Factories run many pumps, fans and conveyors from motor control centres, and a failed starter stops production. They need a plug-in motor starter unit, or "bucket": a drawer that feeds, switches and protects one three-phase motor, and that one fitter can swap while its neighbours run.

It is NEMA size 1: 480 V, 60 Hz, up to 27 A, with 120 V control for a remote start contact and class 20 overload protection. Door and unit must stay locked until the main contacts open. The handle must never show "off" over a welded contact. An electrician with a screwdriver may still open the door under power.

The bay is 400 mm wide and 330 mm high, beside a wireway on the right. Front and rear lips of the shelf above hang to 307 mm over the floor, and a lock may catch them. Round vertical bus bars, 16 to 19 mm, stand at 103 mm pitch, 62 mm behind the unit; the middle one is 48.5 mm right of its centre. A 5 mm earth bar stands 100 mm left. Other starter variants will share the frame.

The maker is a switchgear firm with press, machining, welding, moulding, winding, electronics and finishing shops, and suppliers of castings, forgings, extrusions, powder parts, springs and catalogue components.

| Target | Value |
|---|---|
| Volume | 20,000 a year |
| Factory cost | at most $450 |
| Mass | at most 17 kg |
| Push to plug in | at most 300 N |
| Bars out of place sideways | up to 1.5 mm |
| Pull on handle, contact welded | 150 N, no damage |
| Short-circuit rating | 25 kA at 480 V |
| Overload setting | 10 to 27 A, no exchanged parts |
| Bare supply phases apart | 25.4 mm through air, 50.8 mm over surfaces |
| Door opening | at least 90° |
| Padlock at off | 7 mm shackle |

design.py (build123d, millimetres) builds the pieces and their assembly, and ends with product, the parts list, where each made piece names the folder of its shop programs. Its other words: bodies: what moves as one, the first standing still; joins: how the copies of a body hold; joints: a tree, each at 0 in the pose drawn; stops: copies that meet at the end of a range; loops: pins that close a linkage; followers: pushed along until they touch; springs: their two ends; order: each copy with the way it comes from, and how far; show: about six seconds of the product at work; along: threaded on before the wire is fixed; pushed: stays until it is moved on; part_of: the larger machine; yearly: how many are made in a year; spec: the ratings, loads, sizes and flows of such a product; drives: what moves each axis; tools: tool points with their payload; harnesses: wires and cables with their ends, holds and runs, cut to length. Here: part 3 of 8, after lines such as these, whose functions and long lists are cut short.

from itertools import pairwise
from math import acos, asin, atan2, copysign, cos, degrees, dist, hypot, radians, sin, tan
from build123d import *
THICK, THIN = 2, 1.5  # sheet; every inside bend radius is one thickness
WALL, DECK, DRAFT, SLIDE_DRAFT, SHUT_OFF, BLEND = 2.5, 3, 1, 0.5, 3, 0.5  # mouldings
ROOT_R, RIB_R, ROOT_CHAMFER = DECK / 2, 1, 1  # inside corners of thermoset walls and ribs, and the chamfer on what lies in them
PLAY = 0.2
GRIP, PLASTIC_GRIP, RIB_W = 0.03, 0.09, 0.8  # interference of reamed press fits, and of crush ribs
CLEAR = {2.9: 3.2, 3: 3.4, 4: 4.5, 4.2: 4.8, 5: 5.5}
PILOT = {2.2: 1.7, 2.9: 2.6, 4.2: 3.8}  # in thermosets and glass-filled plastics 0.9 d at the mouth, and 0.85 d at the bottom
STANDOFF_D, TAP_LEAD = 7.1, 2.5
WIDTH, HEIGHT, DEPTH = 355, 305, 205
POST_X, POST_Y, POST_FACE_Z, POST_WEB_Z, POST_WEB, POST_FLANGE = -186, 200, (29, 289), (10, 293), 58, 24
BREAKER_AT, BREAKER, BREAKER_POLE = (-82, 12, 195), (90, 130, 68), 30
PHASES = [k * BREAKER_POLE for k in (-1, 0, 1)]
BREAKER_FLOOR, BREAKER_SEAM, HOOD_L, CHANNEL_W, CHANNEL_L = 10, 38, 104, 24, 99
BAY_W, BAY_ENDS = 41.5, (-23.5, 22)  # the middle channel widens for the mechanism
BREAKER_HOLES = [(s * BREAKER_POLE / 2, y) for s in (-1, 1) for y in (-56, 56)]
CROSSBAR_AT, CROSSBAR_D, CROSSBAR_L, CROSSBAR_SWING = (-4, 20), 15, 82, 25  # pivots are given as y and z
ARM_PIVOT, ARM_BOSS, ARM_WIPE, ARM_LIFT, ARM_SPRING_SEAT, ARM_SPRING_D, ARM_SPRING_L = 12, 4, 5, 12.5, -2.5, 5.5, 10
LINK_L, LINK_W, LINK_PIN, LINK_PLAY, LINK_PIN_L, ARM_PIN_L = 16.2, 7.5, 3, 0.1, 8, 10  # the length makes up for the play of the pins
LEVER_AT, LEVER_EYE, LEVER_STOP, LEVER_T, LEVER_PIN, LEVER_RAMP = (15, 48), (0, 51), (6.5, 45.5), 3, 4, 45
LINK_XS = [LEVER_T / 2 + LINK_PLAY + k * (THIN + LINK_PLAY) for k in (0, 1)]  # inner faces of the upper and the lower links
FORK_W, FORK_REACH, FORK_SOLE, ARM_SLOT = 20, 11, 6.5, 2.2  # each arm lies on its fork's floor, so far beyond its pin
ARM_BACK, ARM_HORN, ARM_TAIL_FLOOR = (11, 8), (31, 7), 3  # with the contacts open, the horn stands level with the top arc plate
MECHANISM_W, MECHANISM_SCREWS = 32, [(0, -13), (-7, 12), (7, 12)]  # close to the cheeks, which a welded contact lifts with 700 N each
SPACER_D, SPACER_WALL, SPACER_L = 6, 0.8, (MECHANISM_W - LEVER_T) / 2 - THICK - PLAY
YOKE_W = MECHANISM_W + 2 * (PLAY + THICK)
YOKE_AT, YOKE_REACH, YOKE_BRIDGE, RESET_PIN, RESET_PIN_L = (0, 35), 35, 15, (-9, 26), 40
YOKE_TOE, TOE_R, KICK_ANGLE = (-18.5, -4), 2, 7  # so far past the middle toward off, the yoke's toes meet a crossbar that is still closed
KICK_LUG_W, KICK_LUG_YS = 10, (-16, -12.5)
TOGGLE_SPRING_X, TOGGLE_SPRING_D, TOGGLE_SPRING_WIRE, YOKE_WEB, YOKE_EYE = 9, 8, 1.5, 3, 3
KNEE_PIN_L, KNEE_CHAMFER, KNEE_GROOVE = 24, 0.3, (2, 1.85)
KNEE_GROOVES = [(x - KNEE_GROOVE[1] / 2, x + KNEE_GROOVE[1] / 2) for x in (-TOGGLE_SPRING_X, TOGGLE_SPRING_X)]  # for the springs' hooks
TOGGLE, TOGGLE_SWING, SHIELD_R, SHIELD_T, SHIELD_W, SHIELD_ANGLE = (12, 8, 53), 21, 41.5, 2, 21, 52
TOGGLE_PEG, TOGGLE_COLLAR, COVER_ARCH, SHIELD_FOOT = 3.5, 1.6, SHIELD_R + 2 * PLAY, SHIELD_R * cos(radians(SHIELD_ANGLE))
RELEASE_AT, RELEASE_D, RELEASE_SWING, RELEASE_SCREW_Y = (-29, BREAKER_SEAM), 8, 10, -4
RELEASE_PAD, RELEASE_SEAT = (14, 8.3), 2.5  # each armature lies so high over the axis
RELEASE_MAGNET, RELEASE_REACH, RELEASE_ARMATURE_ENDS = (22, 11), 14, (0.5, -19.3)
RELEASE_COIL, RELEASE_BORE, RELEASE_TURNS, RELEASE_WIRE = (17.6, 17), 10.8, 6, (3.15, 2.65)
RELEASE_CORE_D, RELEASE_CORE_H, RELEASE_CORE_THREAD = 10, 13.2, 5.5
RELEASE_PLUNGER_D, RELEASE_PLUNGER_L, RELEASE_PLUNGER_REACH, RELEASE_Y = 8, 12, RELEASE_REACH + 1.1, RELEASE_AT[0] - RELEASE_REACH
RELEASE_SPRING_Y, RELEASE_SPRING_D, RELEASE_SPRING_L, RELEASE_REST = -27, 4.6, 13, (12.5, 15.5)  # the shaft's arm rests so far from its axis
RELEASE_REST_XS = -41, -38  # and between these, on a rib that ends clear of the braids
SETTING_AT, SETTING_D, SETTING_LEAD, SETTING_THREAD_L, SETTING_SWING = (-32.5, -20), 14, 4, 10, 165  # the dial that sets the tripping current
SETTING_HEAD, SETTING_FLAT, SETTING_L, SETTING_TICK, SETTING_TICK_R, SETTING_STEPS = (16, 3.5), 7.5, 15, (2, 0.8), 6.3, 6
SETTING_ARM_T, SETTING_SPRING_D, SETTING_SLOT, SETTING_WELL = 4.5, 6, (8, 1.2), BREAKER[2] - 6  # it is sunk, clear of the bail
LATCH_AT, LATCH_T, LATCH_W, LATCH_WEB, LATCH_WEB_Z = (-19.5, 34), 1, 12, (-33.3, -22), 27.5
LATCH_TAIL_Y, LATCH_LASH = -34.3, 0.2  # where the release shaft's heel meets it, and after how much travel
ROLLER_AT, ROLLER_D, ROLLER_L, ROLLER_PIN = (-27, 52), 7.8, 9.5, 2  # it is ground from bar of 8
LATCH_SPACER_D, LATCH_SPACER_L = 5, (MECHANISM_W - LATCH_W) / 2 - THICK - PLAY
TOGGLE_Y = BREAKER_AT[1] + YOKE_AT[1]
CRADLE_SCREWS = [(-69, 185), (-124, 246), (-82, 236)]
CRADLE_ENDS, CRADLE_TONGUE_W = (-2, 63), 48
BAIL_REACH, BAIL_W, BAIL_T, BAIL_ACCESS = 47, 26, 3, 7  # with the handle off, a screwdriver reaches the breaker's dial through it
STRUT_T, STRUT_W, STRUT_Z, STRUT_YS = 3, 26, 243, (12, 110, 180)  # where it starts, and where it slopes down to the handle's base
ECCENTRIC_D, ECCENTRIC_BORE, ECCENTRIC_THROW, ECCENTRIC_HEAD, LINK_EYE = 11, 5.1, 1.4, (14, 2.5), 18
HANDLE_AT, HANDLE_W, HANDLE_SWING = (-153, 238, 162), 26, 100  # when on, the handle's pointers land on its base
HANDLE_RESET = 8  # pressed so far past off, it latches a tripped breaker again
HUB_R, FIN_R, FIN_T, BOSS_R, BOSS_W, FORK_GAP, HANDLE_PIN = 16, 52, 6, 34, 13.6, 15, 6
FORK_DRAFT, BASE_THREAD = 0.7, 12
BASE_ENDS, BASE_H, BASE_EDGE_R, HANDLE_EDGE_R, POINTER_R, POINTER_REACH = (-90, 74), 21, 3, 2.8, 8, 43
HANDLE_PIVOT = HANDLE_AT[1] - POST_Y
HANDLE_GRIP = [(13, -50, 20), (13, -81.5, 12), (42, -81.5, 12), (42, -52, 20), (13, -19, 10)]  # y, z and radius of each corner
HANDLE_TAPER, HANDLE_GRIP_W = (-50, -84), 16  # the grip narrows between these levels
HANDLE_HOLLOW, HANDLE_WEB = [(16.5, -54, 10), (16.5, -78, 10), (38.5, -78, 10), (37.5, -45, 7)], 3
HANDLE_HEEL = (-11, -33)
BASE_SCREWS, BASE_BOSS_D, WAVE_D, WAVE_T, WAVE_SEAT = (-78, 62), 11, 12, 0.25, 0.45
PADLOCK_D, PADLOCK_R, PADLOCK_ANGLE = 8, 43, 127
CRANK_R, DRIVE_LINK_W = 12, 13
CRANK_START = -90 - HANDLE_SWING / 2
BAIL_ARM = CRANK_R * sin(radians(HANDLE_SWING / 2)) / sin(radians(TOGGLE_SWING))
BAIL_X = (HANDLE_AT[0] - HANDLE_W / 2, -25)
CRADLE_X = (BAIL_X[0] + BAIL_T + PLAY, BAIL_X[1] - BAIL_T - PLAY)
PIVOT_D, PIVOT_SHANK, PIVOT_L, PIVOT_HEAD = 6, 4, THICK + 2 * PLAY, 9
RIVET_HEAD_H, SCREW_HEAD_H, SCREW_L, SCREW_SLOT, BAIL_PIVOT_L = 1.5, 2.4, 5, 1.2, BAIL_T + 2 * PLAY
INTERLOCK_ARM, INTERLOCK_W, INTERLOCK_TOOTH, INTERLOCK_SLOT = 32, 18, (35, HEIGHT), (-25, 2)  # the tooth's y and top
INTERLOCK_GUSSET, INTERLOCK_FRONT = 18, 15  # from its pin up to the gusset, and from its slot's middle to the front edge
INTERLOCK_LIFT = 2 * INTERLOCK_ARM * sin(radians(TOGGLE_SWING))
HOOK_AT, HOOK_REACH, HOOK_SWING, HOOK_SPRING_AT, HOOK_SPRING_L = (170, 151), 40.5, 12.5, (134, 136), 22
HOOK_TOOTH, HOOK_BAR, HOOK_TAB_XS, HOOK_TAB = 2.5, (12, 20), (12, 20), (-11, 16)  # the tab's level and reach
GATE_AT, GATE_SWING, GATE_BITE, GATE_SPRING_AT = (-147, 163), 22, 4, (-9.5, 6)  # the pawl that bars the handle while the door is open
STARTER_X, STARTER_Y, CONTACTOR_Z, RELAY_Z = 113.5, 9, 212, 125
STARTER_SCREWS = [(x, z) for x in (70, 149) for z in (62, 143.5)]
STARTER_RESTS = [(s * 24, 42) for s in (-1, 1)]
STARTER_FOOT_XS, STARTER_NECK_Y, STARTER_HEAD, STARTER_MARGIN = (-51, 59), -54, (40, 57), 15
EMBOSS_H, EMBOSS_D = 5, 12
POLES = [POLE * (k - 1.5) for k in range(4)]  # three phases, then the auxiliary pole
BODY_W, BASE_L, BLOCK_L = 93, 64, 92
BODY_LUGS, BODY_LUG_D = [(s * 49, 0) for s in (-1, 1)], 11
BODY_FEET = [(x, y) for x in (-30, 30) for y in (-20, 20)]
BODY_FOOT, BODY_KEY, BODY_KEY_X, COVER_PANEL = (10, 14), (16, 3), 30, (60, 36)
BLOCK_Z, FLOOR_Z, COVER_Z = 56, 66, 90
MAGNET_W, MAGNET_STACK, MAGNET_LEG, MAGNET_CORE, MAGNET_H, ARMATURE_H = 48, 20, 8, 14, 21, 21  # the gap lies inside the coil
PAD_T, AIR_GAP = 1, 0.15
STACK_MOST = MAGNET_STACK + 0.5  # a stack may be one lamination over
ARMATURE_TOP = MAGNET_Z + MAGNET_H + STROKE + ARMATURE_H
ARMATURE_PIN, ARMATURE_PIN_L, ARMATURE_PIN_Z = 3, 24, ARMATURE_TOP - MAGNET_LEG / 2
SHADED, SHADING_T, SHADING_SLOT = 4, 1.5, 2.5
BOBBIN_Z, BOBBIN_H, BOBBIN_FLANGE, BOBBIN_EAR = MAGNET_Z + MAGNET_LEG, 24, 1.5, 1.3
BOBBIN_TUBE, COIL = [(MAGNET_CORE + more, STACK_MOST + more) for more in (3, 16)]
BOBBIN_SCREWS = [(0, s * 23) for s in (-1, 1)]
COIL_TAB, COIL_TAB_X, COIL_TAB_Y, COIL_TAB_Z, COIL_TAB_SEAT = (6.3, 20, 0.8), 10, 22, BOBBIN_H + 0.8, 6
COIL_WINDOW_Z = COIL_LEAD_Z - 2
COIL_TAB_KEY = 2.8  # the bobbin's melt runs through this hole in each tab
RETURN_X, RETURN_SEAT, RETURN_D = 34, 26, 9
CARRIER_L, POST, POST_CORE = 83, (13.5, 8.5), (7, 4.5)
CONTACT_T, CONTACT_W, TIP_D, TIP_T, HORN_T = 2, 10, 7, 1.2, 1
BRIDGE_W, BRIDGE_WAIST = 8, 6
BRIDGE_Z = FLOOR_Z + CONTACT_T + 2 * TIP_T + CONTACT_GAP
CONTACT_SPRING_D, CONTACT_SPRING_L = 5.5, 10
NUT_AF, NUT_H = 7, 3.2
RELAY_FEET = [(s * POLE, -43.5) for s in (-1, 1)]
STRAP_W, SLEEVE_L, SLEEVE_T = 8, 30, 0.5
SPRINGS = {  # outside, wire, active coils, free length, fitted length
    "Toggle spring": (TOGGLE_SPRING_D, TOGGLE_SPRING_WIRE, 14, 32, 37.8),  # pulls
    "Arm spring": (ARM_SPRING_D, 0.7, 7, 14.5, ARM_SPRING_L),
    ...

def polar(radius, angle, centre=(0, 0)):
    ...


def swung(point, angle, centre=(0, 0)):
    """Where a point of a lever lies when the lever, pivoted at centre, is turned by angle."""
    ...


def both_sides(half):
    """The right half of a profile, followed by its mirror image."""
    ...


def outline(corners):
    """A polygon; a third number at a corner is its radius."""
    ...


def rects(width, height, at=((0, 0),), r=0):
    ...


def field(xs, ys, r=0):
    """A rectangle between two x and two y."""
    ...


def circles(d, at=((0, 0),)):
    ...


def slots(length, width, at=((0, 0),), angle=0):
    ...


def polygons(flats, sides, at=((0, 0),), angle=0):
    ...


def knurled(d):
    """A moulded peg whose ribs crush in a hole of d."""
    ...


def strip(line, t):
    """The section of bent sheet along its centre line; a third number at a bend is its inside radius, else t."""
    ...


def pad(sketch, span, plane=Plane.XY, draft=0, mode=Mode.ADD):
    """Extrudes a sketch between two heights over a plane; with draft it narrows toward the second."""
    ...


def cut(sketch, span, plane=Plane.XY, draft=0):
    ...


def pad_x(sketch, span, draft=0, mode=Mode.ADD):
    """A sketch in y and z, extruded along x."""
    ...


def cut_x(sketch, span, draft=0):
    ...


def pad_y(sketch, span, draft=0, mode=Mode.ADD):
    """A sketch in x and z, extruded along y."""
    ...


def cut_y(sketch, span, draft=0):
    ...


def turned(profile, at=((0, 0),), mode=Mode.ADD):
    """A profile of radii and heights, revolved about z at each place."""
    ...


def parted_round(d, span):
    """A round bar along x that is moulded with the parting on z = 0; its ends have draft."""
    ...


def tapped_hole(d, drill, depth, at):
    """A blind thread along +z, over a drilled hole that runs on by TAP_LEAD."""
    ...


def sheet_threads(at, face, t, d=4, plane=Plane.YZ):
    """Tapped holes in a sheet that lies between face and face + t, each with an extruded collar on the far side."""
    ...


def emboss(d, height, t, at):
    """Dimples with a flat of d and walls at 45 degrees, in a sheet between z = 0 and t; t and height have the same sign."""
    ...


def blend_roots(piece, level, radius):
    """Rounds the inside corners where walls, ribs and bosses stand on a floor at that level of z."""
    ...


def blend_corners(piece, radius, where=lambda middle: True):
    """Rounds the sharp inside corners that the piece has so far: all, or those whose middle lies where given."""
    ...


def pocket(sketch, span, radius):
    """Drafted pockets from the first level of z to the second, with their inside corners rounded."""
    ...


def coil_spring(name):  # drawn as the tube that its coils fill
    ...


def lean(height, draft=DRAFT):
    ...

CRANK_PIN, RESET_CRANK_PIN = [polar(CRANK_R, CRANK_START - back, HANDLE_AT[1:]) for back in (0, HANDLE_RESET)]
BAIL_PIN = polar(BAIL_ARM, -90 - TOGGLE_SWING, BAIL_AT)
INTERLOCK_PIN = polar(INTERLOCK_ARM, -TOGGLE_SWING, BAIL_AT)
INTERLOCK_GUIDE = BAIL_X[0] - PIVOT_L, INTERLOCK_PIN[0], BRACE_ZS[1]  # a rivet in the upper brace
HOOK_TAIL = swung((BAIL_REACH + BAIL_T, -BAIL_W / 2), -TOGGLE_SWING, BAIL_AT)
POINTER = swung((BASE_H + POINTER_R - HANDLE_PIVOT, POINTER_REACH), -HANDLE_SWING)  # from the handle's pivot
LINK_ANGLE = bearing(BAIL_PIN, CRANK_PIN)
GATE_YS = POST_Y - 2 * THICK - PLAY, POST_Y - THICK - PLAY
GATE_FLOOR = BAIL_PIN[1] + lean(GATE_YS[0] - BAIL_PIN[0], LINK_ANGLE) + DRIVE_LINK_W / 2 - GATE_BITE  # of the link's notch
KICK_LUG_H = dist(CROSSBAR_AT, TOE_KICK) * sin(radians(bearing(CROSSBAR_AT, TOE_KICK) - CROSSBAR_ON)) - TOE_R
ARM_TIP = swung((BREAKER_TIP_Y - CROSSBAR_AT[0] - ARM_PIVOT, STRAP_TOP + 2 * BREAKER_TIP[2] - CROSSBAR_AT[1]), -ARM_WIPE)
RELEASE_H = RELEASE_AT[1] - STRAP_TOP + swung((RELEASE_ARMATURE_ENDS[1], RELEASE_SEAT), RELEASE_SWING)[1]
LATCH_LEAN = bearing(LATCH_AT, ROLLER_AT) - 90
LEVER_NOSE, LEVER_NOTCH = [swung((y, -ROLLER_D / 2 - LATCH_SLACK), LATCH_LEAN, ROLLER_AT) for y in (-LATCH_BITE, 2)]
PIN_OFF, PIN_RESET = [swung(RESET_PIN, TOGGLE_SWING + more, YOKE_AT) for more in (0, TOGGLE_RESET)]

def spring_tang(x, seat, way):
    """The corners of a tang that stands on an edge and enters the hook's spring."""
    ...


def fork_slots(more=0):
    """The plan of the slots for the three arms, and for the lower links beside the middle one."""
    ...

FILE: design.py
def crossbar_pressing():
    """Each pole has a fork for its arm and a pocket for the arm's spring. It bears the 20 N m that 150 N on the handle put on a welded contact."""
    (back, crest), inner, outer, r = KICK_LUG_YS, BAY_W / 2 - 0.5, BAY_W / 2 + DECK + 0.7, CROSSBAR_D / 2
    toe, sole = [swung((y, BREAKER_FLOOR - CROSSBAR_AT[1]), -CROSSBAR_SWING) for y in (-14, -5)]
    links = LINK_XS[1] + THIN + 2 * PLAY  # the lower links lean back over the open bar
    with BuildPart() as lugs:  # the yoke's toes force the contacts open by these, and their soles stop the open bar on the floor
        for end, edge in ((KICK_LUG_H, inner), (sole[1], inner - RIB_R)):  # the soles keep off the roots of the bay's walls
            for s in (-1, 1):
                pad(field((s * (inner - KICK_LUG_W), s * edge), (back, 0)), (0, end), draft=DRAFT)
        side = outline([(0, 5), (crest + 2, 5, 2), (crest, KICK_LUG_H, 1), (toe[0], KICK_LUG_H), toe, sole, (0, sole[1])])
        pad_x(side, (-BAY_W, BAY_W), mode=Mode.INTERSECT)
    with BuildPart() as bar:
        parted_round(CROSSBAR_D, (-CROSSBAR_L / 2, CROSSBAR_L / 2))
        for span in ((1 - CROSSBAR_L / 2, -outer), (-FORK_W / 2, FORK_W / 2), (outer, CROSSBAR_L / 2 - 1)):
            for end in (FORK_SOLE, -FORK_SOLE):
                pad(field(span, (0, ARM_PIVOT + FORK_REACH)), (0, end), draft=DRAFT)
        cut(fork_slots(), (-ARM_BOSS, r), draft=-0.5)
        cut(rects(ARM_SLOT + PLAY, CROSSBAR_D, [(x, 0) for x in PHASES]) + field((-links, links), (r / 3, r)), (ARM_TAIL_FLOOR, r), draft=-0.5)
        cut(circles(ARM_SPRING_D + 0.6, [(x, 0) for x in PHASES]), (r, ARM_SPRING_SEAT), draft=DRAFT)
        add(lugs.part)
    return bar.part


def make_crossbar():
    with BuildPart() as bar:
        add(crossbar_pressing())
        cut_x(circles(LINK_PIN, [(ARM_PIVOT, 0)]), (-CROSSBAR_L / 2, CROSSBAR_L / 2))
    return bar.part


def make_contact_arm():
    """The origin is its pivot; the spring lifts its tail, and the braids are brazed to the tail's flanks. The arc's root climbs its horn."""
    seat, boss, tail = ARM_SPRING_SEAT + ARM_SPRING_L, ARM_BOSS, -ARM_PIVOT - 6
    nose = [(*swung(point, -ARM_WIPE, ARM_TIP), 1) for point in ((-4, 0), (4, 0))]
    horn = [(*ARM_HORN, 1), (ARM_HORN[0] - 3.5, ARM_HORN[1], 1), (ARM_TIP[0] - 1, 0, 3)]
    tang = [(-ARM_PIVOT - 1.8, seat), (-ARM_PIVOT - 1.4, seat - 2, 1), (-ARM_PIVOT + 1.4, seat - 2, 1), (-ARM_PIVOT + 1.8, seat)]
    with BuildPart() as arm:
        pad_x(outline([
            (tail, seat + 5, 1), (tail, seat, 1), *tang, (-boss, seat, 2), (-boss, -boss, boss), (12, -boss, 5), *nose, *horn, (*ARM_BACK, 10), (-3, seat + 5, 5),
        ]), (-CONTACT_T / 2, CONTACT_T / 2))
        cut_x(circles(LINK_PIN + PLAY), (-CONTACT_T, CONTACT_T))
    return arm.part


def make_arm_spring():
    return coil_spring("Arm spring")


def make_mechanism_frame():
    half, mid, (back, front) = MECHANISM_W / 2, BREAKER_FLOOR + THICK / 2, (CROSSBAR_AT[0] + CROSSBAR_D / 2 + 1, LEVER_AT[0] + 5.5)
    neck, ear = CROSSBAR_AT[1], LATCH_AT[0] - 3.6
    tongue = outline(both_sides([(7.5, MECHANISM_SCREWS[0][1] - 6, 3), (7.5, back, 3.5), (11.5, back), (11.5, front - 1)]))
    cheek = outline([
        (back, neck), (front, neck), (front, LEVER_AT[1] + 5.5, 5), (back, LEVER_AT[1] + 5.5, 5), (-6, YOKE_AT[1] + 5, 5),
        (ear, LATCH_AT[1] + 3.7, 3.5), (ear, LATCH_AT[1] - 3.7, 3.5), (0, YOKE_AT[1] - 6, 4), (back, neck + 5, 3),
    ])
    with BuildPart() as frame:
        pad_y(strip(both_sides([(half - THICK / 2, neck), (half - THICK / 2, mid)]), THICK), (back, front))
        pad(tongue, (BREAKER_FLOOR, BREAKER_FLOOR + THICK))
        for s in (-1, 1):
            pad_x(cheek, (s * half, s * (half - THICK)))
        sheet_threads(MECHANISM_SCREWS, BREAKER_FLOOR + THICK, -THICK, 3, Plane.XY)
        cut_x(circles(PIVOT_SHANK + 0.1, [YOKE_AT]) + circles(LEVER_PIN - GRIP, [LEVER_AT]) + circles(LINK_PIN - GRIP, [LATCH_AT]), (-half, half))
    return frame.part


def make_latch_lever(stock=0):
    """It carries the upper links. Its nose lies under the latch's roller, the wall behind sets the bite, and the reset pin presses on its ramp."""
    nose, under_latch = LEVER_NOSE
    tip, notch = [polar(stock, LATCH_LEAN + 90, point) for point in (LEVER_NOSE, LEVER_NOTCH)]
    ramp = polar(LEVER_PIN / 2, LEVER_RAMP + 180, PIN_OFF)
    (pivot_y, pivot_z), (eye_y, eye_z) = LEVER_AT, LEVER_EYE
    with BuildPart() as lever:
        pad_x(outline([
            (nose + 0.3, under_latch - 1.5, 1.5), tip, (*notch, 1.5), (*polar(4, LEVER_RAMP + 90, ramp), 1.2),
            (*polar(9, LEVER_RAMP - 90, ramp), 3),
            (eye_y - 4.5, eye_z - 6, 3), (eye_y - 4.5, eye_z + 4, 4), (pivot_y + 5.5, eye_z + 2.5, 5), (pivot_y + 5.5, pivot_z - 6, 5),
            (-12, pivot_z - 9.5, 10), (nose + 4, under_latch - 7, 3),
        ]), (-LEVER_T / 2, LEVER_T / 2))
        cut_x(circles(LEVER_PIN + LINK_PLAY, [LEVER_AT]) + circles(LINK_PIN + LINK_PLAY, [LEVER_EYE]), (-LEVER_T, LEVER_T))
        cut_x(circles(LINK_PIN - GRIP, [LEVER_STOP]), (-LEVER_T, LEVER_T))
    return lever.part


def make_lever_spacer():
    with BuildPart() as spacer:
        pad(circles(SPACER_D) - circles(SPACER_D - 2 * SPACER_WALL), (0, SPACER_L))
    return spacer.part


def make_toggle_link():
    """Its pin is pressed into the hole at the origin; the other end turns on the next pin."""
    with BuildPart() as link:
        pad_x(slots(LINK_L + LINK_W, LINK_W, [(LINK_L / 2, 0)]), (-THIN / 2, THIN / 2))
        cut_x(circles(LINK_PIN - GRIP) + circles(LINK_PIN + PLAY, [(LINK_L, 0)]), (-THIN, THIN))
    return link.part


def make_knee_pin():
    with BuildPart() as pin:
        pad(circles(LINK_PIN), (-KNEE_PIN_L / 2, KNEE_PIN_L / 2))
        chamfer(pin.edges().filter_by(GeomType.CIRCLE), KNEE_CHAMFER)
        for span in KNEE_GROOVES:
            cut(circles(LINK_PIN) - circles(KNEE_GROOVE[0]), span)
    return pin.part


def make_toggle_yoke():
    """The origin is its pivot. Each spring hooks round the web between two holes of the bridge."""
    half, end, neck, pin_y = YOKE_W / 2, YOKE_BRIDGE / 2, YOKE_REACH - 4, RESET_PIN[0]
    toe, sole = [v - TOE_R for v in YOKE_TOE]
    relief = [(toe + 4.5, sole, 1.9), (toe + 7, sole + 2, 2), (-6, sole + 2, 2), (-3.5, sole, 2)]  # clears the crossbar
    leg = outline([(end, neck), (pin_y - 3, neck, 4), (toe, 0, 4), (toe, sole, TOE_R), *relief, (6.5, sole, 6)])
    eyes = [(s * TOGGLE_SPRING_X, side * (YOKE_WEB + YOKE_EYE) / 2) for s in (-1, 1) for side in (-1, 1)]
    with BuildPart() as yoke:
        pad_y(strip(both_sides([(half - THICK / 2, neck), (half - THICK / 2, YOKE_REACH + THICK / 2)]), THICK), (-end, end))
        for s in (-1, 1):
            pad_x(leg, (s * half, s * (half - THICK)))
        cut_x(circles(PIVOT_D) + circles(LEVER_PIN - GRIP, [RESET_PIN]), (-half, half))
        pad(circles(TOGGLE_PEG + THICK), (YOKE_REACH - TOGGLE_COLLAR, YOKE_REACH))  # an extruded collar seats the toggle's peg
        cut(circles(TOGGLE_PEG) + circles(YOKE_EYE, eyes), (YOKE_REACH - TOGGLE_COLLAR, YOKE_REACH + THICK))
    return yoke.part


def make_toggle_spring():
    """It pulls with 90 N when the breaker is on; its length counts to the middle of each hook's wire."""
    outer, wire, _, _, fitted = SPRINGS["Toggle spring"]
    hook = (outer - wire) / 2
    with BuildPart() as coil:
        pad(circles(outer) - circles(outer - 2 * wire), (2 * hook - wire, fitted - 2 * hook + wire))
        with Locations((0, 0, hook), (0, 0, fitted - hook)):
            Torus(hook, wire / 2, rotation=(90, 0, 0))
        pad(circles(2 * outer), (0, fitted), mode=Mode.INTERSECT)
    return coil.part


def make_breaker_toggle():
    """It straddles the yoke's bridge, and the cover keeps it there; its curved shield keeps the cover's slot shut."""
    (w, t, reach), seat, inner = TOGGLE, YOKE_REACH + THICK, SHIELD_R - SHIELD_T
    with BuildPart() as toggle:
        pad(rects(SHIELD_W, 2 * SHIELD_R), (SHIELD_FOOT, reach), draft=0.5)
        pad_x(circles(2 * SHIELD_R) - circles(2 * inner), (-SHIELD_W, SHIELD_W), mode=Mode.INTERSECT)
        pad(rects(w, t, r=1.5), (inner + 1, reach), draft=0.5)
        fillet(toggle.edges().group_by(Axis.Z)[-1], 1)
        pad(rects(w, YOKE_BRIDGE + 5, r=1), (inner + 0.5, YOKE_REACH), draft=DRAFT)
        cut(rects(SHIELD_W, YOKE_BRIDGE + PLAY), (YOKE_REACH, seat))
        pad(knurled(TOGGLE_PEG), (seat, YOKE_REACH - TOGGLE_COLLAR))
    return toggle.part


def make_release_shaft():
    """It carries an armature over each pole, and none of the lever's load: the heel of its middle pad only presses the latch's tail down."""
    r, inside, (w, reach) = RELEASE_D / 2, CHANNEL_W / 2 - 0.3, RELEASE_PAD
    seat = SETTING_AT[0], SETTING_AT[1] - RELEASE_AT[0]
    with BuildPart() as shaft:
        parted_round(RELEASE_D, (PHASES[0] - w / 2 - 1, PHASES[2] + w / 2 + 1))
        for span in ((-inside, 2 - inside), (inside - 2, inside)):
            parted_round(RELEASE_D + 3, span)
        for end in (RELEASE_SEAT, -r):
            pad(rects(w, reach, [(x, -reach / 2) for x in PHASES]), (0, end), draft=DRAFT)
        cut(rects(STRAP_W + 2 * PLAY, 2 * r, [(x, RELEASE_ARMATURE_ENDS[0] + PLAY - r) for x in PHASES]), (RELEASE_SEAT, r), draft=-DRAFT)
        cut(circles(PILOT[2.9], [(x, RELEASE_SCREW_Y) for x in PHASES]), (RELEASE_SEAT, -r), draft=0.5)
        pad(field((RELEASE_REST_XS[0], seat[0] + 4.5), (r / 2, RELEASE_REST[1]), 1), (0, SETTING_ARM_T), draft=DRAFT)
        pad(circles(SETTING_SPRING_D - 2.2, [seat]), (SETTING_ARM_T, SETTING_ARM_T + 3), draft=10)
    return shaft.part


def make_release_armature():
    (w, length), neck = RELEASE_MAGNET, STRAP_W / 2
    near, (root, far) = length / 2 - RELEASE_REACH, RELEASE_ARMATURE_ENDS
    with BuildPart() as armature:
        pad(outline(both_sides([(neck, root, 1), (neck, near, 1), (w / 2, near, 1), (w / 2, far, 1)])), (0, THICK))
        cut(circles(CLEAR[2.9], [(0, RELEASE_SCREW_Y)]), (0, THICK))
    return armature.part


def make_release_latch():
    """A stirrup that ties the roller to a pin in the steel frame. 5 N at the roller, 2.5 N at the plungers, roll it off the lever's nose."""
    half, mid, neck = LATCH_W / 2, LATCH_T / 2, LATCH_WEB_Z + 3
    (back, front), heel, throat = LATCH_WEB, RELEASE_AT[1] - RELEASE_D / 2 - LATCH_LASH, RELEASE_AT[0] + RELEASE_D / 2 + 0.8
    head = [(*swung((s * 3.2, 3.2), LATCH_LEAN, ROLLER_AT), 3) for s in (-1, 1)]
    cheek = outline([
        (back, neck), (LATCH_TAIL_Y - 1.2, neck + 1.5, 1), (LATCH_TAIL_Y - 1.2, heel, 1), (LATCH_TAIL_Y + 0.8, heel, 1), (LATCH_TAIL_Y + 2, heel - 0.8, 1),
        (throat, heel - 0.8, 2), (throat, RELEASE_AT[1] + 4, 4), *head, (LATCH_AT[0] + 1.5, RELEASE_AT[1] + 5, 8),
        (LATCH_AT[0] + 3.5, LATCH_AT[1] + 1, 4), (LATCH_AT[0] + 3.5, neck, 3), (front, neck),
    ])
    with BuildPart() as latch:
        pad_y(strip(both_sides([(half - mid, neck), (half - mid, LATCH_WEB_Z + mid)]), LATCH_T), LATCH_WEB)
        for s in (-1, 1):
            pad_x(cheek, (s * half, s * (half - LATCH_T)))
        cut_x(circles(LINK_PIN + LINK_PLAY, [LATCH_AT]) + circles(ROLLER_PIN - GRIP, [ROLLER_AT]), (-half, half))
    return latch.part


def make_latch_roller():
    with BuildPart() as roller:
        pad(circles(ROLLER_D) - circles(ROLLER_PIN + LINK_PLAY), (-ROLLER_L / 2, ROLLER_L / 2))
    return roller.part


def make_latch_spacer():
    with BuildPart() as spacer:
        pad(circles(LATCH_SPACER_D) - circles(LATCH_SPACER_D - 2 * SPACER_WALL), (0, LATCH_SPACER_L))
    return spacer.part


def make_release_magnet():
    (w, length), mid = RELEASE_MAGNET, THICK / 2
    with BuildPart() as magnet:
        pad_y(strip(both_sides([(w / 2 - mid, RELEASE_H), (w / 2 - mid, mid)]), THICK), (-length / 2, length / 2))
        cut(circles(CLEAR[4]), (0, THICK))
    return magnet.part


def make_release_core():
    """A screw from the breaker's back draws it down on the magnet and the load strap."""
    with BuildPart() as core:
        pad(circles(RELEASE_CORE_D), (THICK, RELEASE_CORE_H))
        tapped_hole(4, 3.3, RELEASE_CORE_THREAD, [(0, 0, THICK)])
    return core.part


def make_release_plunger():
    """It hangs from the armature into the coil, 3.3 short of the core."""
    with BuildPart() as plunger:
        pad(circles(RELEASE_PLUNGER_D), (-RELEASE_PLUNGER_L, 0))
    return plunger.part


def make_core_sleeve():
    """It centres the coil on the core, clear of the plunger."""
    with BuildPart() as sleeve:
        pad(circles(RELEASE_BORE) - circles(RELEASE_CORE_D), (THICK, RELEASE_CORE_H))
    return sleeve.part


def make_release_coil():
    """Six turns of flat wire carry the pole's whole current. The three poles pull on one shaft, together with 4 N at 120 A and 20 N at 300 A.
    The scale is therefore that of three-phase current; one pole alone trips at 1.3 to 1.4 times the setting.
    """
    with BuildPart() as coil:
        ring(RELEASE_BORE, *RELEASE_COIL, r=1.5)
    return coil.part


def make_release_spring():
    return coil_spring("Release spring")


def make_setting_spring():
    return coil_spring("Setting spring")


def make_setting_dial():
    """Screwed in, it loads the release from 1.5 to 17 N at the plungers; its ticks run from 120 to 300 A. Its coarse thread locks itself."""
    head, high = SETTING_HEAD
    with BuildPart() as dial:
        pad(circles(head) & field((-head, head), (-head, SETTING_FLAT)), (0, high), draft=2)  # the gate lies on the flat
        pad(circles(SETTING_D), (0, -SETTING_L))
        chamfer(dial.edges().group_by(Axis.Z)[0], BLEND)
        cut(circles(SETTING_SPRING_D + 0.6), (-SETTING_L, 0), draft=0.5)
        cut(rects(*SETTING_SLOT), (high, high - 1.2))
        for k in range(SETTING_STEPS + 1):
            angle = SETTING_SWING * (2 * k / SETTING_STEPS - 1) - 90
            cut(slots(*SETTING_TICK, [polar(SETTING_TICK_R, angle)], angle), (high, high - 0.3))
    return dial.part

# ================================================================ Disconnect and interlocks
def make_cradle():
    """Carries the breaker and the bail's pivots; the origin lies behind the breaker's middle."""
    left, right = [x - BREAKER_AT[0] for x in CRADLE_X]
    mid, pivot, (low, high), tongue = THICK / 2, TOGGLE_Y - THICK, CRADLE_ENDS, CRADLE_TONGUE_W / 2
    with BuildPart() as cradle:
        pad(strip([(left + mid, 8), (left + mid, mid), (right - mid, mid), (right - mid, 8)], THICK), (low, high))
        pad_y(outline(both_sides([(tongue, -high, 4), (tongue, low, 12), (tongue + 14, low), (tongue + 14, low + 6)])), (0, THICK))
        for face, way, shoulder in ((left, 1, high), (right, -1, 10)):
            pad_x(outline([(8, low), (pivot - 12, -9, 10), (pivot + 9, -9, 8), (pivot + 9, shoulder, 8), (8, high)]), (face, face + way * THICK))
            sheet_threads([(pivot, 0)], face, way * THICK)
        cut_y(circles(STANDOFF_D, BREAKER_HOLES), (0, THICK))
        cut_y(circles(CLEAR[5], [(x - BREAKER_AT[0], z - BREAKER_AT[2]) for x, z in CRADLE_SCREWS]), (0, THICK))
    return cradle.part


def make_cradle_strut():
    """Welded to the cradle's cheek and screwed behind the handle's base, it takes the drive link's pull: 1.3 kN with 150 N on a blocked handle."""
    (start, knuckle, end), half, mid = STRUT_YS, STRUT_W / 2, STRUT_T / 2
    x, face, level = CRADLE_X[0] - mid, POST_Y - THICK, HANDLE_AT[2] + BASE_SCREWS[1]
    line = [(start, STRUT_Z, 3), (knuckle, STRUT_Z, 20), (end, level, 20), (face - 10, level, 0)]
    with BuildPart() as strut:
        pad_x(outline([(y, z + s * half, r) for s in (1, -1) for y, z, r in line[::s]]), (x - mid, x + mid))
        pad(strip([(x, face - 10), (x, face - mid), (HANDLE_AT[0] + 9, face - mid)], STRUT_T), (level - half, level + half))
        cut_y(circles(CLEAR[5], [(HANDLE_AT[0], level)]), (face - STRUT_T, face))
    return strut.part


def make_bail():
    left, right = [x - BREAKER_AT[0] for x in BAIL_X]
    mid, half, web = BAIL_T / 2, BAIL_W / 2, (BAIL_REACH, BAIL_REACH + BAIL_T)
    legs = (left, left + BAIL_T), (right - BAIL_T, right)
    over_dial = -SETTING_AT[0], SETTING_AT[1] / cos(radians(TOGGLE_SWING)) + lean(BAIL_REACH + mid, TOGGLE_SWING)
    with BuildPart() as bail:
        pad(strip([(left + mid, 0), (left + mid, BAIL_REACH + mid), (right - mid, BAIL_REACH + mid), (right - mid, 0)], BAIL_T), (-half, half))
        pad_x(outline(both_sides([(half, 0), (8, -BAIL_ARM - 7, 7)])), legs[0])
        for span in legs:
            pad_x(circles(BAIL_W), span)
            cut_x(circles(PIVOT_D), span)
        cut_x(circles(5, [(0, ECCENTRIC_THROW - BAIL_ARM)]) + circles(PIVOT_SHANK, [(INTERLOCK_ARM, 0)]), legs[0])
        cut_y(rects(TOGGLE[0] + 2, TOGGLE[1] + PLAY, r=2) + circles(BAIL_ACCESS, [over_dial]), web)
    return bail.part


def make_link_eccentric():
    """The drive link's pin on the bail. It is turned until the handle, on its reset stop, presses the lever 2 past the latch, and then its screw clamps it."""
    flats, high = ECCENTRIC_HEAD
    with BuildPart() as eccentric:
        pad(circles(ECCENTRIC_D - PLAY / 2), (0, BAIL_PIVOT_L))
        pad(polygons(flats, 6) & circles(flats + 1.5), (BAIL_PIVOT_L, BAIL_PIVOT_L + high))
        cut(circles(ECCENTRIC_BORE, [(0, ECCENTRIC_THROW)]), (0, BAIL_PIVOT_L + high))
    return eccentric.part


def make_drive_link():
    """It is as thick as the bail, so a bail screw is its pivot on the handle."""
    length = dist(CRANK_PIN, BAIL_PIN)
    notch = field((GATE_YS[0] - 0.8, GATE_YS[1] + 1.8), (GATE_FLOOR, GATE_FLOOR + 2 * GATE_BITE), 0.6)  # for the handle pawl; it leaves room to reset
    with BuildPart() as link:
        pad(slots(length + DRIVE_LINK_W, DRIVE_LINK_W, [(length / 2, 0)]) + circles(LINK_EYE), (0, BAIL_T))
        pad(outline([(0, 0), (0, -LINK_EYE / 2), (length - 45, -LINK_EYE / 2, 20), (length - 15, 0)]), (0, BAIL_T))  # stiffens it against the push toward off
        cut(circles(ECCENTRIC_D) + circles(PIVOT_D, [(length, 0)]), (0, BAIL_T))
        cut(Rot(0, 0, -LINK_ANGLE) * Pos(-BAIL_PIN[0], -BAIL_PIN[1]) * notch, (0, BAIL_T))
    return link.part


def make_interlock_bar():
    """Its tooth stands in the cabinet's shelf until the contacts have parted. It shares the link's leg of the bail, so a blocked bar blocks the handle."""
    half, (low, high) = INTERLOCK_W / 2, [INTERLOCK_GUIDE[2] - INTERLOCK_PIN[1] + z for z in INTERLOCK_SLOT]
    back, top = INTERLOCK_PIN[0] - INTERLOCK_TOOTH[0], INTERLOCK_TOOTH[1] - INTERLOCK_PIN[1]
    shoulder = HEIGHT - INTERLOCK_LIFT - INTERLOCK_PIN[1]
    with BuildPart() as bar:
        pad(outline([
            (-half, -PIVOT_D, 6), (half, -PIVOT_D, 6), (half, INTERLOCK_GUSSET, 10), (back + half, shoulder - INTERLOCK_W, 10),
            (back + half, top, 2), (back - half, top, 2), (back - half, shoulder, 2), (-INTERLOCK_FRONT, shoulder, 6),
        ]), (0, THICK))
        cut(circles(PIVOT_D) + slots(high - low + PIVOT_D, PIVOT_D + PLAY, [(0, (low + high) / 2)], 90), (0, THICK))
    return bar.part


def make_door_hook():
    """Its tail follows the bail, so that its tooth drops into the door's catch. A screwdriver through the post's slot lifts it by its tab."""
    tail, top = HOOK_TAIL[0] - HOOK_AT[0] - 6, HOOK_TAIL[1] - HOOK_AT[1]
    tang, seat = HOOK_SPRING_AT[0] - HOOK_AT[0], HOOK_SPRING_AT[1] + HOOK_SPRING_L - HOOK_AT[1]
    (under, over), (rear, front), (level, reach), mid = HOOK_BAR, HOOK_TAB_XS, HOOK_TAB, THICK / 2
    with BuildPart() as hook:
        pad(outline([
            (tail, top, 1), (tail, top - 7, 2), (tang - 9, seat, 4), *spring_tang(tang, seat, -1), (-22, seat, 6), (-7, -8, 6), (6, -8, 4), (rear - 3, level + 4, 1),
            (front, level + 4), (front, under, 4), (HOOK_REACH, under, 1), (HOOK_REACH, HOOK_TOOTH, 0.6), (HOOK_REACH + 3, HOOK_TOOTH, 1), (HOOK_REACH + 5.5, under + 1, 2),
            (HOOK_REACH + 5.5, over, 4), (10, over, 6), (-8, top, 6),
        ]), (0, THICK))
        pad_x(strip([(level + 5, mid), (level, mid), (level, -reach)], THICK), HOOK_TAB_XS)
        cut(circles(PIVOT_D), (0, THICK))
    return hook.part


def make_handle_pawl():
    """It lies behind the post's face, as the shut door holds it. With the door open its nose drops into the drive link and bars the handle at off,
    unless a screwdriver through the finger's hole holds its tail down.
    """
    floor, nose, (tang, seat) = GATE_FLOOR - GATE_AT[1], BAIL_X[0] - GATE_AT[0] - 7, GATE_SPRING_AT
    dropped = [(nose + 8, floor + 7, 1), (nose, floor + 7, 2), (nose, floor, 1), (nose + 9, floor, 2), (nose + 12, -6.5, 3)]
    tail = [(17.5, -5, 1.5), (17.5, 0, 1), (7, 0, 1.5)]
    with BuildPart() as pawl:
        pad(outline([
            (5, seat, 4), *spring_tang(tang, seat, 1)[::-1], (tang - 4.8, seat, 0.6), *[(*swung(p[:2], -GATE_SWING), p[2]) for p in dropped],
            (-3, -6.5, 5), *[(*swung(p[:2], -GATE_SWING / 2), p[2]) for p in tail],
        ]), (0, THICK))
        cut(circles(PIVOT_D), (0, THICK))
    return pawl.part


def make_hook_spring():
    return coil_spring("Hook spring")


def pivot_head(length, head):
    """The profile of a pivot's shoulder and head."""
    shoulder = (PIVOT_D - PLAY / 2) / 2
    return [(shoulder, 0), (shoulder, length), (PIVOT_HEAD / 2, length), (PIVOT_HEAD / 2, length + head, 0.8), (0, length + head)]


def make_shoulder_rivet():
    shank = PIVOT_SHANK / 2
    with BuildPart() as rivet:
        turned([(0, -THICK - 1.4), (3, -THICK - 1.4, 1), (3, -THICK), (shank, -THICK), (shank, 0), *pivot_head(PIVOT_L, RIVET_HEAD_H)])
    return rivet.part


def pivot_screw(length):
    shank, top = PIVOT_SHANK / 2, length + SCREW_HEAD_H
    with BuildPart() as screw:
        turned([(0, -SCREW_L), (shank - 0.5, -SCREW_L), (shank, 0.5 - SCREW_L), (shank, 0), *pivot_head(length, SCREW_HEAD_H)])
        cut(rects(PIVOT_HEAD + 1, SCREW_SLOT), (top, top - SCREW_SLOT))
    return screw.part


def make_shoulder_screw():
    return pivot_screw(PIVOT_L)


def make_bail_screw():
    return pivot_screw(BAIL_PIVOT_L)


def arch(radius, width, start, edge=0.8):
    """A drafted plate that rises from the level start and ends half round about the handle's pivot."""
    side = polar(radius, DRAFT, (0, HANDLE_PIVOT))
    profile = circles(2 * radius, [(0, HANDLE_PIVOT)]) + outline(both_sides([(side[0] + lean(side[1] - start), start), side]))
    with BuildPart() as plate:
        pad(rects(width, 2 * radius + 4), (start, HANDLE_PIVOT + radius), draft=0.6)
        pad_x(profile, (-width, width), mode=Mode.INTERSECT)
        fillet([e for e in plate.edges() if e.center().Z > start + 1 and abs(e.center().X) > 1], edge)
    return plate.part


def handle_base_casting():
    """A hollow die casting with a half-round guard fin; the origin lies on the post, behind the pivot."""
    pivot, half, seat, roof = (0, HANDLE_PIVOT), HANDLE_W / 2, FORK_GAP / 2 - WAVE_SEAT, BASE_H - DECK
    screws = [(0, y) for y in BASE_SCREWS]
    with BuildPart() as base:
        pad(field((-half, half), BASE_ENDS, 4.5), (0, BASE_H), draft=1.5)
        fillet(base.edges().group_by(Axis.Z)[-1], BASE_EDGE_R)
        add(arch(FIN_R, FIN_T, BASE_H))
        add(arch(BOSS_R, BOSS_W, BASE_H, edge=2))
        blend_corners(base, 2 * BLEND)
        add(arch(WAVE_D / 2 + 1.5, FORK_GAP, BASE_H - 1))  # the pivot's hub
        cut(field((WALL - half, half - WALL), (BASE_ENDS[0] + WALL, BASE_ENDS[1] - WALL), 2), (0, roof), draft=2)
        pad(circles(BASE_BOSS_D, screws), (roof, 0), draft=1.5)
        blend_roots(base, roof, 2 * BLEND)
        add(arch(BOSS_R - WALL, BOSS_W - 2 * WALL, roof), mode=Mode.SUBTRACT)
        cut(circles(4, screws), (0, roof), draft=1.5)
        for s in (-1, 1):
            cut_x(circles(WAVE_D + 1, [pivot]), (s * seat, s * half))  # seats for the wave washers
            cut_x(circles(PADLOCK_D, [polar(PADLOCK_R, PADLOCK_ANGLE, pivot)]), (0, s * FIN_T), draft=-3)  # a padlock here holds the handle off
    return base.part


def make_handle_base():
    screws = [(0, y) for y in BASE_SCREWS]
    with BuildPart() as base:
        add(handle_base_casting())
        tapped_hole(5, 4.2, BASE_THREAD, screws)
        cut_x(circles(HANDLE_PIN - GRIP, [(0, HANDLE_PIVOT)]), (-HANDLE_W / 2, HANDLE_W / 2))
    return base.part


def fork_room():
    """The gap between the handle's cheeks; it clears the fin and widens toward the base."""
    reach = FIN_R + 2
    with BuildPart() as gap:
        pad(outline(both_sides([(FORK_GAP / 2 + lean(WAVE_D / 2 - y, FORK_DRAFT), y) for y in (-reach - 1, reach + 1)])), (-reach - 1, reach + 1))
        pad_x(slots(3 * reach, 2 * reach, [(-reach / 2, 0)]), (-FORK_GAP, FORK_GAP), mode=Mode.INTERSECT)
        fillet([e for e in gap.edges() if e.center().Y > -reach and abs(e.center().X) > 1], 2)
    return gap.part


def handle_casting():
    """A fork astride the fin, with a pointer on each cheek; the origin is its pivot."""
    half = HANDLE_W / 2
    brow = degrees(atan2(POINTER[1], POINTER[0]) + acos((HUB_R - POINTER_R) / hypot(*POINTER)))  # square to the edge that joins hub and pointer
    back, heel = 175 + HANDLE_RESET, [swung((BASE_H - HANDLE_PIVOT, z), HANDLE_RESET) for z in HANDLE_HEEL]  # the heel lands on the base at reset

    def round_corner(centre, radius, start, end):
        return *polar(radius / cos(radians((end - start) / 2)), (start + end) / 2, centre), radius

    profile = outline([
        round_corner(POINTER, POINTER_R, -65, brow), round_corner((0, 0), HUB_R, brow, back), (*heel[0], 30), (*heel[1], 6), *HANDLE_GRIP,
    ])
    flank = outline([(half, 0), (half, HANDLE_TAPER[0], 80), (HANDLE_GRIP_W / 2, HANDLE_TAPER[1]), (HANDLE_W, HANDLE_TAPER[1]), (HANDLE_W, 0)])
    with BuildPart() as handle:
        pad_x(profile, (0, half), draft=DRAFT)
        cut_y(flank, (-FIN_R, 2 * FIN_R))
        fillet([e for e in handle.edges() if e.bounding_box().min.X > 1 and e.bounding_box().size.Z > 0.01], HANDLE_EDGE_R)
        cut_x(outline(HANDLE_HOLLOW), (half, HANDLE_WEB / 2), draft=5)  # the oval follows the fork
        fillet(handle.faces().filter_by(Plane.YZ).sort_by(Axis.X)[1].edges(), 2)
        mirror(about=Plane.YZ)
        add(fork_room(), mode=Mode.SUBTRACT)
    return handle.part


def make_handle():
    half = HANDLE_W / 2
    with BuildPart() as handle:
        add(handle_casting())
        cut_x(circles(HANDLE_PIN + 0.1), (-half, half))
        cut_x(circles(PIVOT_SHANK, [polar(CRANK_R, CRANK_START)]), (-half, 0))
    return handle.part


# ================================================================ Contactor
def make_starter_plate():
    """Its face is z = 0, with the origin under the contactor; six embossed feet stand on the back plate."""
    screws = [(STARTER_X - x, z - CONTACTOR_Z) for x, z in STARTER_SCREWS]
    feet = [*screws, *STARTER_RESTS]
    (left, right), neck, (half, top), low = STARTER_FOOT_XS, STARTER_NECK_Y, STARTER_HEAD, min(y for _, y in screws) - STARTER_MARGIN
    corners = [(left, low), (right, low), (right, neck), (half, neck + 8), (half, top), (-half, top), (-half, neck + 4), (left, neck)]
    with BuildPart() as plate:
        pad(outline([(*corner, 5) for corner in corners]), (-THICK, 0))
        emboss(EMBOSS_D, -EMBOSS_H, -THICK, feet)
        cut(circles(CLEAR[5], screws), (0, -THICK - EMBOSS_H))
        cut(circles(CLEAR[4.2], BODY_FEET), (-THICK, 0))
        sheet_threads([(x, y + RELAY_Z - CONTACTOR_Z) for x, y in RELAY_FEET], 0, -THICK, plane=Plane.XY)
    return plate.part


def make_contactor_base():
    seats, rim = [(s * RETURN_X, 0) for s in (-1, 1)], BOBBIN_Z - 1
    reliefs = [(x * (MAGNET_W - 1) / 2, y * (STACK_MOST - 1) / 2) for x in (-1, 1) for y in (-1, 1)]  # for the magnet's square corners
    with BuildPart() as base:
        pad(rects(BODY_W, BASE_L, r=4), (BLOCK_Z, 0), draft=DRAFT)
        pad(rects(dist(*BODY_LUGS) + BODY_LUG_D, BODY_LUG_D, r=3), (BLOCK_Z, 0), draft=DRAFT)
        cut(rects(BODY_W - 2 * DECK, BASE_L - 2 * DECK, r=3), (BLOCK_Z, DECK), draft=DRAFT)
        cut(rects(10, 10, [(s * COIL_TAB_X, BASE_L / 2) for s in (-1, 1)]), (BLOCK_Z, COIL_WINDOW_Z), draft=3)  # for the coil's tabs, and the leads behind them
        blend_corners(base, ROOT_R)
        # The magnet's rim is tied to the springs' posts, and the bobbin's bosses to the walls
        pad(rects(MAGNET_W + 6, STACK_MOST + 6, r=3.5) + rects(2 * RETURN_X, 7), (DECK, rim), draft=DRAFT)
        pad(circles(RETURN_D + 2, seats), (DECK, RETURN_SEAT), draft=DRAFT)
        blend_corners(base, RIB_R)
        pad(slots(16, 8, [(x, y + copysign(4, y)) for x, y in BOBBIN_SCREWS], 90) & rects(BODY_W, BASE_L - DECK), (DECK, BOBBIN_Z), draft=DRAFT)
        pad(circles(BODY_FOOT[0], BODY_FEET), (DECK, BODY_FOOT[1]), draft=DRAFT)
        blend_corners(base, RIB_R)
        for plan in (rects(MAGNET_W + 0.6, STACK_MOST + 0.6), circles(DECK, reliefs)):
            pocket(plan, (rim, DECK), PAD_T)
        pad(circles(RETURN_D - 2.2, seats), (RETURN_SEAT, RETURN_SEAT + 6), draft=3)
        pocket(circles(5, seats), (0, RETURN_SEAT - 6), RIB_R)
        cut(circles(PILOT[2.9], BOBBIN_SCREWS), (BOBBIN_Z, DECK))
        cut(circles(PILOT[4.2], BODY_FEET), (0, BODY_FOOT[1] - 2), draft=0.5)
        cut(circles(PILOT[4.2], BODY_LUGS), (BLOCK_Z, BLOCK_Z - 15), draft=0.5)
    return base.part


def make_core_pad():
    with BuildPart() as cushion:
        pad(rects(MAGNET_W - 2 * PAD_T, STACK_MOST - 2 * PAD_T, r=1), (0, PAD_T))  # it lies on the flat of its pocket's floor
    return cushion.part


def e_section(width, height, leg, core):
    """An E lamination with its yoke on the x axis."""
    return outline(both_sides([(width / 2, 0), (width / 2, height), (width / 2 - leg, height), (width / 2 - leg, leg), (core / 2, leg), (core / 2, height)]))


def make_magnet_core():
    stack = (-MAGNET_STACK / 2, MAGNET_STACK / 2)
    slot = SHADING_T + PLAY
    with BuildPart() as magnet:
        pad_y(e_section(MAGNET_W, MAGNET_H, MAGNET_LEG, MAGNET_CORE), stack)
        cut_y(rects(slot, 2 * SHADING_SLOT, [(s * (MAGNET_W / 2 - SHADED - slot / 2), MAGNET_H) for s in (-1, 1)]), stack)
    return magnet.part


def make_shading_ring():
    with BuildPart() as ring:
        pad(rects(SHADED + 2 * SHADING_T, MAGNET_STACK + 3 * PLAY + 2 * SHADING_T, r=1), (0, SHADING_T))
        cut(rects(SHADED + PLAY / 2, MAGNET_STACK + 3 * PLAY), (0, SHADING_T))
    return ring.part


def make_armature():
    stack = (-MAGNET_STACK / 2, MAGNET_STACK / 2)
    with BuildPart() as armature:
        pad_y(e_section(MAGNET_W, ARMATURE_H, MAGNET_LEG, MAGNET_CORE), stack)
        cut_y(rects(MAGNET_CORE + 2, 2 * AIR_GAP, [(0, ARMATURE_H)]), stack)  # a lasting air gap, so that it lets go
        cut_y(circles(ARMATURE_PIN + 0.1, [(0, MAGNET_LEG / 2)]), stack)
    return armature.part


def winding_room(tube, r, span, reach):
    """The room round a bobbin's tube between two levels of z; it opens toward both slides, which draw along y."""
    (w, h), (low, high), spread = tube, span, lean(reach, SLIDE_DRAFT)
    corner = w / 2 - lean(h / 2, SLIDE_DRAFT)
    with BuildPart() as hollow:
        pad_x(outline([(0, low), (reach, low - spread), (reach, high + spread), (0, high), (-reach, high + spread), (-reach, low - spread)]), (-reach, reach))
        cut(outline(both_sides([(corner, -h / 2, r), (w / 2, 0), (corner, h / 2, r)])), (low - 1, high + 1))
        fillet(hollow.edges(Select.LAST).filter_by(Axis.Z, reverse=True).filter_by_position(Axis.X, -w / 2, w / 2), BLEND)
    return hollow.part


def coil_room(reach):
    return winding_room(BOBBIN_TUBE, 1.2, (BOBBIN_FLANGE, BOBBIN_H - BOBBIN_FLANGE), reach)


def coil_tabs():
    """Both tabs, where they stand in the bobbin's mould."""
    return [Pos(s * COIL_TAB_X, COIL_TAB_Y, COIL_TAB_Z) * make_coil_tab() for s in (-1, 1)]


def make_coil_bobbin():
    w, h, length = COIL[0] + 1.4, COIL[1] + 1.4, 54
    with BuildPart() as bobbin:
        pad(rects(w, h, r=1), (0, BOBBIN_H))
        add(coil_room(h), mode=Mode.SUBTRACT)
        pad(rects(w - 2, length, r=3), (0, BOBBIN_EAR))
        for s in (-1, 1):
            pad_y(rects(9.4, 4, [(s * COIL_TAB_X, COIL_TAB_Z)]), (h / 2 - 3, COIL_TAB_Y + COIL_TAB_SEAT), draft=SLIDE_DRAFT)
        add(coil_tabs(), mode=Mode.SUBTRACT)
        cut(rects(MAGNET_CORE + 0.8, STACK_MOST + 0.8, r=BLEND), (BOBBIN_H, 0), draft=0.5)
        cut(circles(CLEAR[2.9], BOBBIN_SCREWS), (0, BOBBIN_FLANGE))
    return bobbin.part


def make_coil_winding():
    """1,250 turns of 0.28: 1.3 T at 120 V, 60 Hz. Open, it sags the supply to 97 V and pulls with 13 N (7.4 N warm at 85%) against springs of 5 N."""
    with BuildPart() as winding:
        pad(rects(*COIL, r=7.7), (BOBBIN_FLANGE, BOBBIN_H - BOBBIN_FLANGE))
        add(coil_room(COIL[1]), mode=Mode.INTERSECT)
    return winding.part


def make_coil_tab():
    w, length, t = COIL_TAB  # 6.3 x 0.8 push-on tab
    with BuildPart() as tab:
        pad(outline(both_sides([(w / 2, 0, 0.8), (w / 2, length, 1.5)])), (-t / 2, t / 2))
        cut(circles(1.7, [(0, length - 4)]) + circles(COIL_TAB_KEY, [(0, COIL_TAB_SEAT / 2)]), (-t, t))
    return tab.part


def make_contact_carrier():
    posts, window_top = [(x, 0) for x in POLES], BRIDGE_Z + CONTACT_T + CONTACT_SPRING_L
    narrow, wide, step = (BRIDGE_WAIST + PLAY) / 2, BRIDGE_W / 2 + 0.3, BRIDGE_Z + 4.6
    skirt, seats = STACK_MOST / 2 + 0.15, [(s * RETURN_X, 0) for s in (-1, 1)]
    with BuildPart() as carrier:
        pad(rects(CARRIER_L, 2 * (skirt + WALL), r=2), (ARMATURE_TOP, BLOCK_Z), draft=DRAFT)
        pad(rects(20, WALL, [(0, s * (skirt + WALL / 2)) for s in (-1, 1)]), (ARMATURE_TOP, ARMATURE_TOP - 8), draft=0.5)
        pad(circles(RETURN_D + 3.6, seats), (ARMATURE_TOP, ARMATURE_TOP - WALL), draft=3)
        cut(circles(RETURN_D + 0.6, seats), (ARMATURE_TOP - WALL, ARMATURE_TOP), draft=3)
        pad(rects(*POST, posts, 1), (BLOCK_Z, window_top + WALL), draft=0.5)
        blend_roots(carrier, BLOCK_Z, BLEND)
        cut(slots(*POST_CORE, posts), (ARMATURE_TOP, BRIDGE_Z - DECK), draft=0.5)
        blend_roots(carrier, BRIDGE_Z - DECK, 2 * BLEND)
        # The bridge enters by the wide top of the window, and its waist drops into the narrow foot
        window = both_sides([(narrow, BRIDGE_Z), (narrow, step), (wide, step, BLEND), (wide, window_top, BLEND)])
        for x in POLES:
            for s in (-1, 1):
                cut_y(Pos(x, 0) * outline(window), (0, s * POST[1]), draft=-SLIDE_DRAFT)
        pad(circles(CONTACT_SPRING_D - 1.5, posts), (window_top + PLAY, window_top - 1), draft=10)
        cut_y(circles(ARMATURE_PIN, [(0, ARMATURE_PIN_Z)]), (-ARMATURE_PIN_L, ARMATURE_PIN_L))
    return carrier.part


def nut_pockets(places, level):
    cut(polygons(NUT_AF + 0.3, 6, places), (level, level - NUT_H), draft=0.5)
    cut(circles(CLEAR[4], places), (level - NUT_H, level - 7), draft=DRAFT)
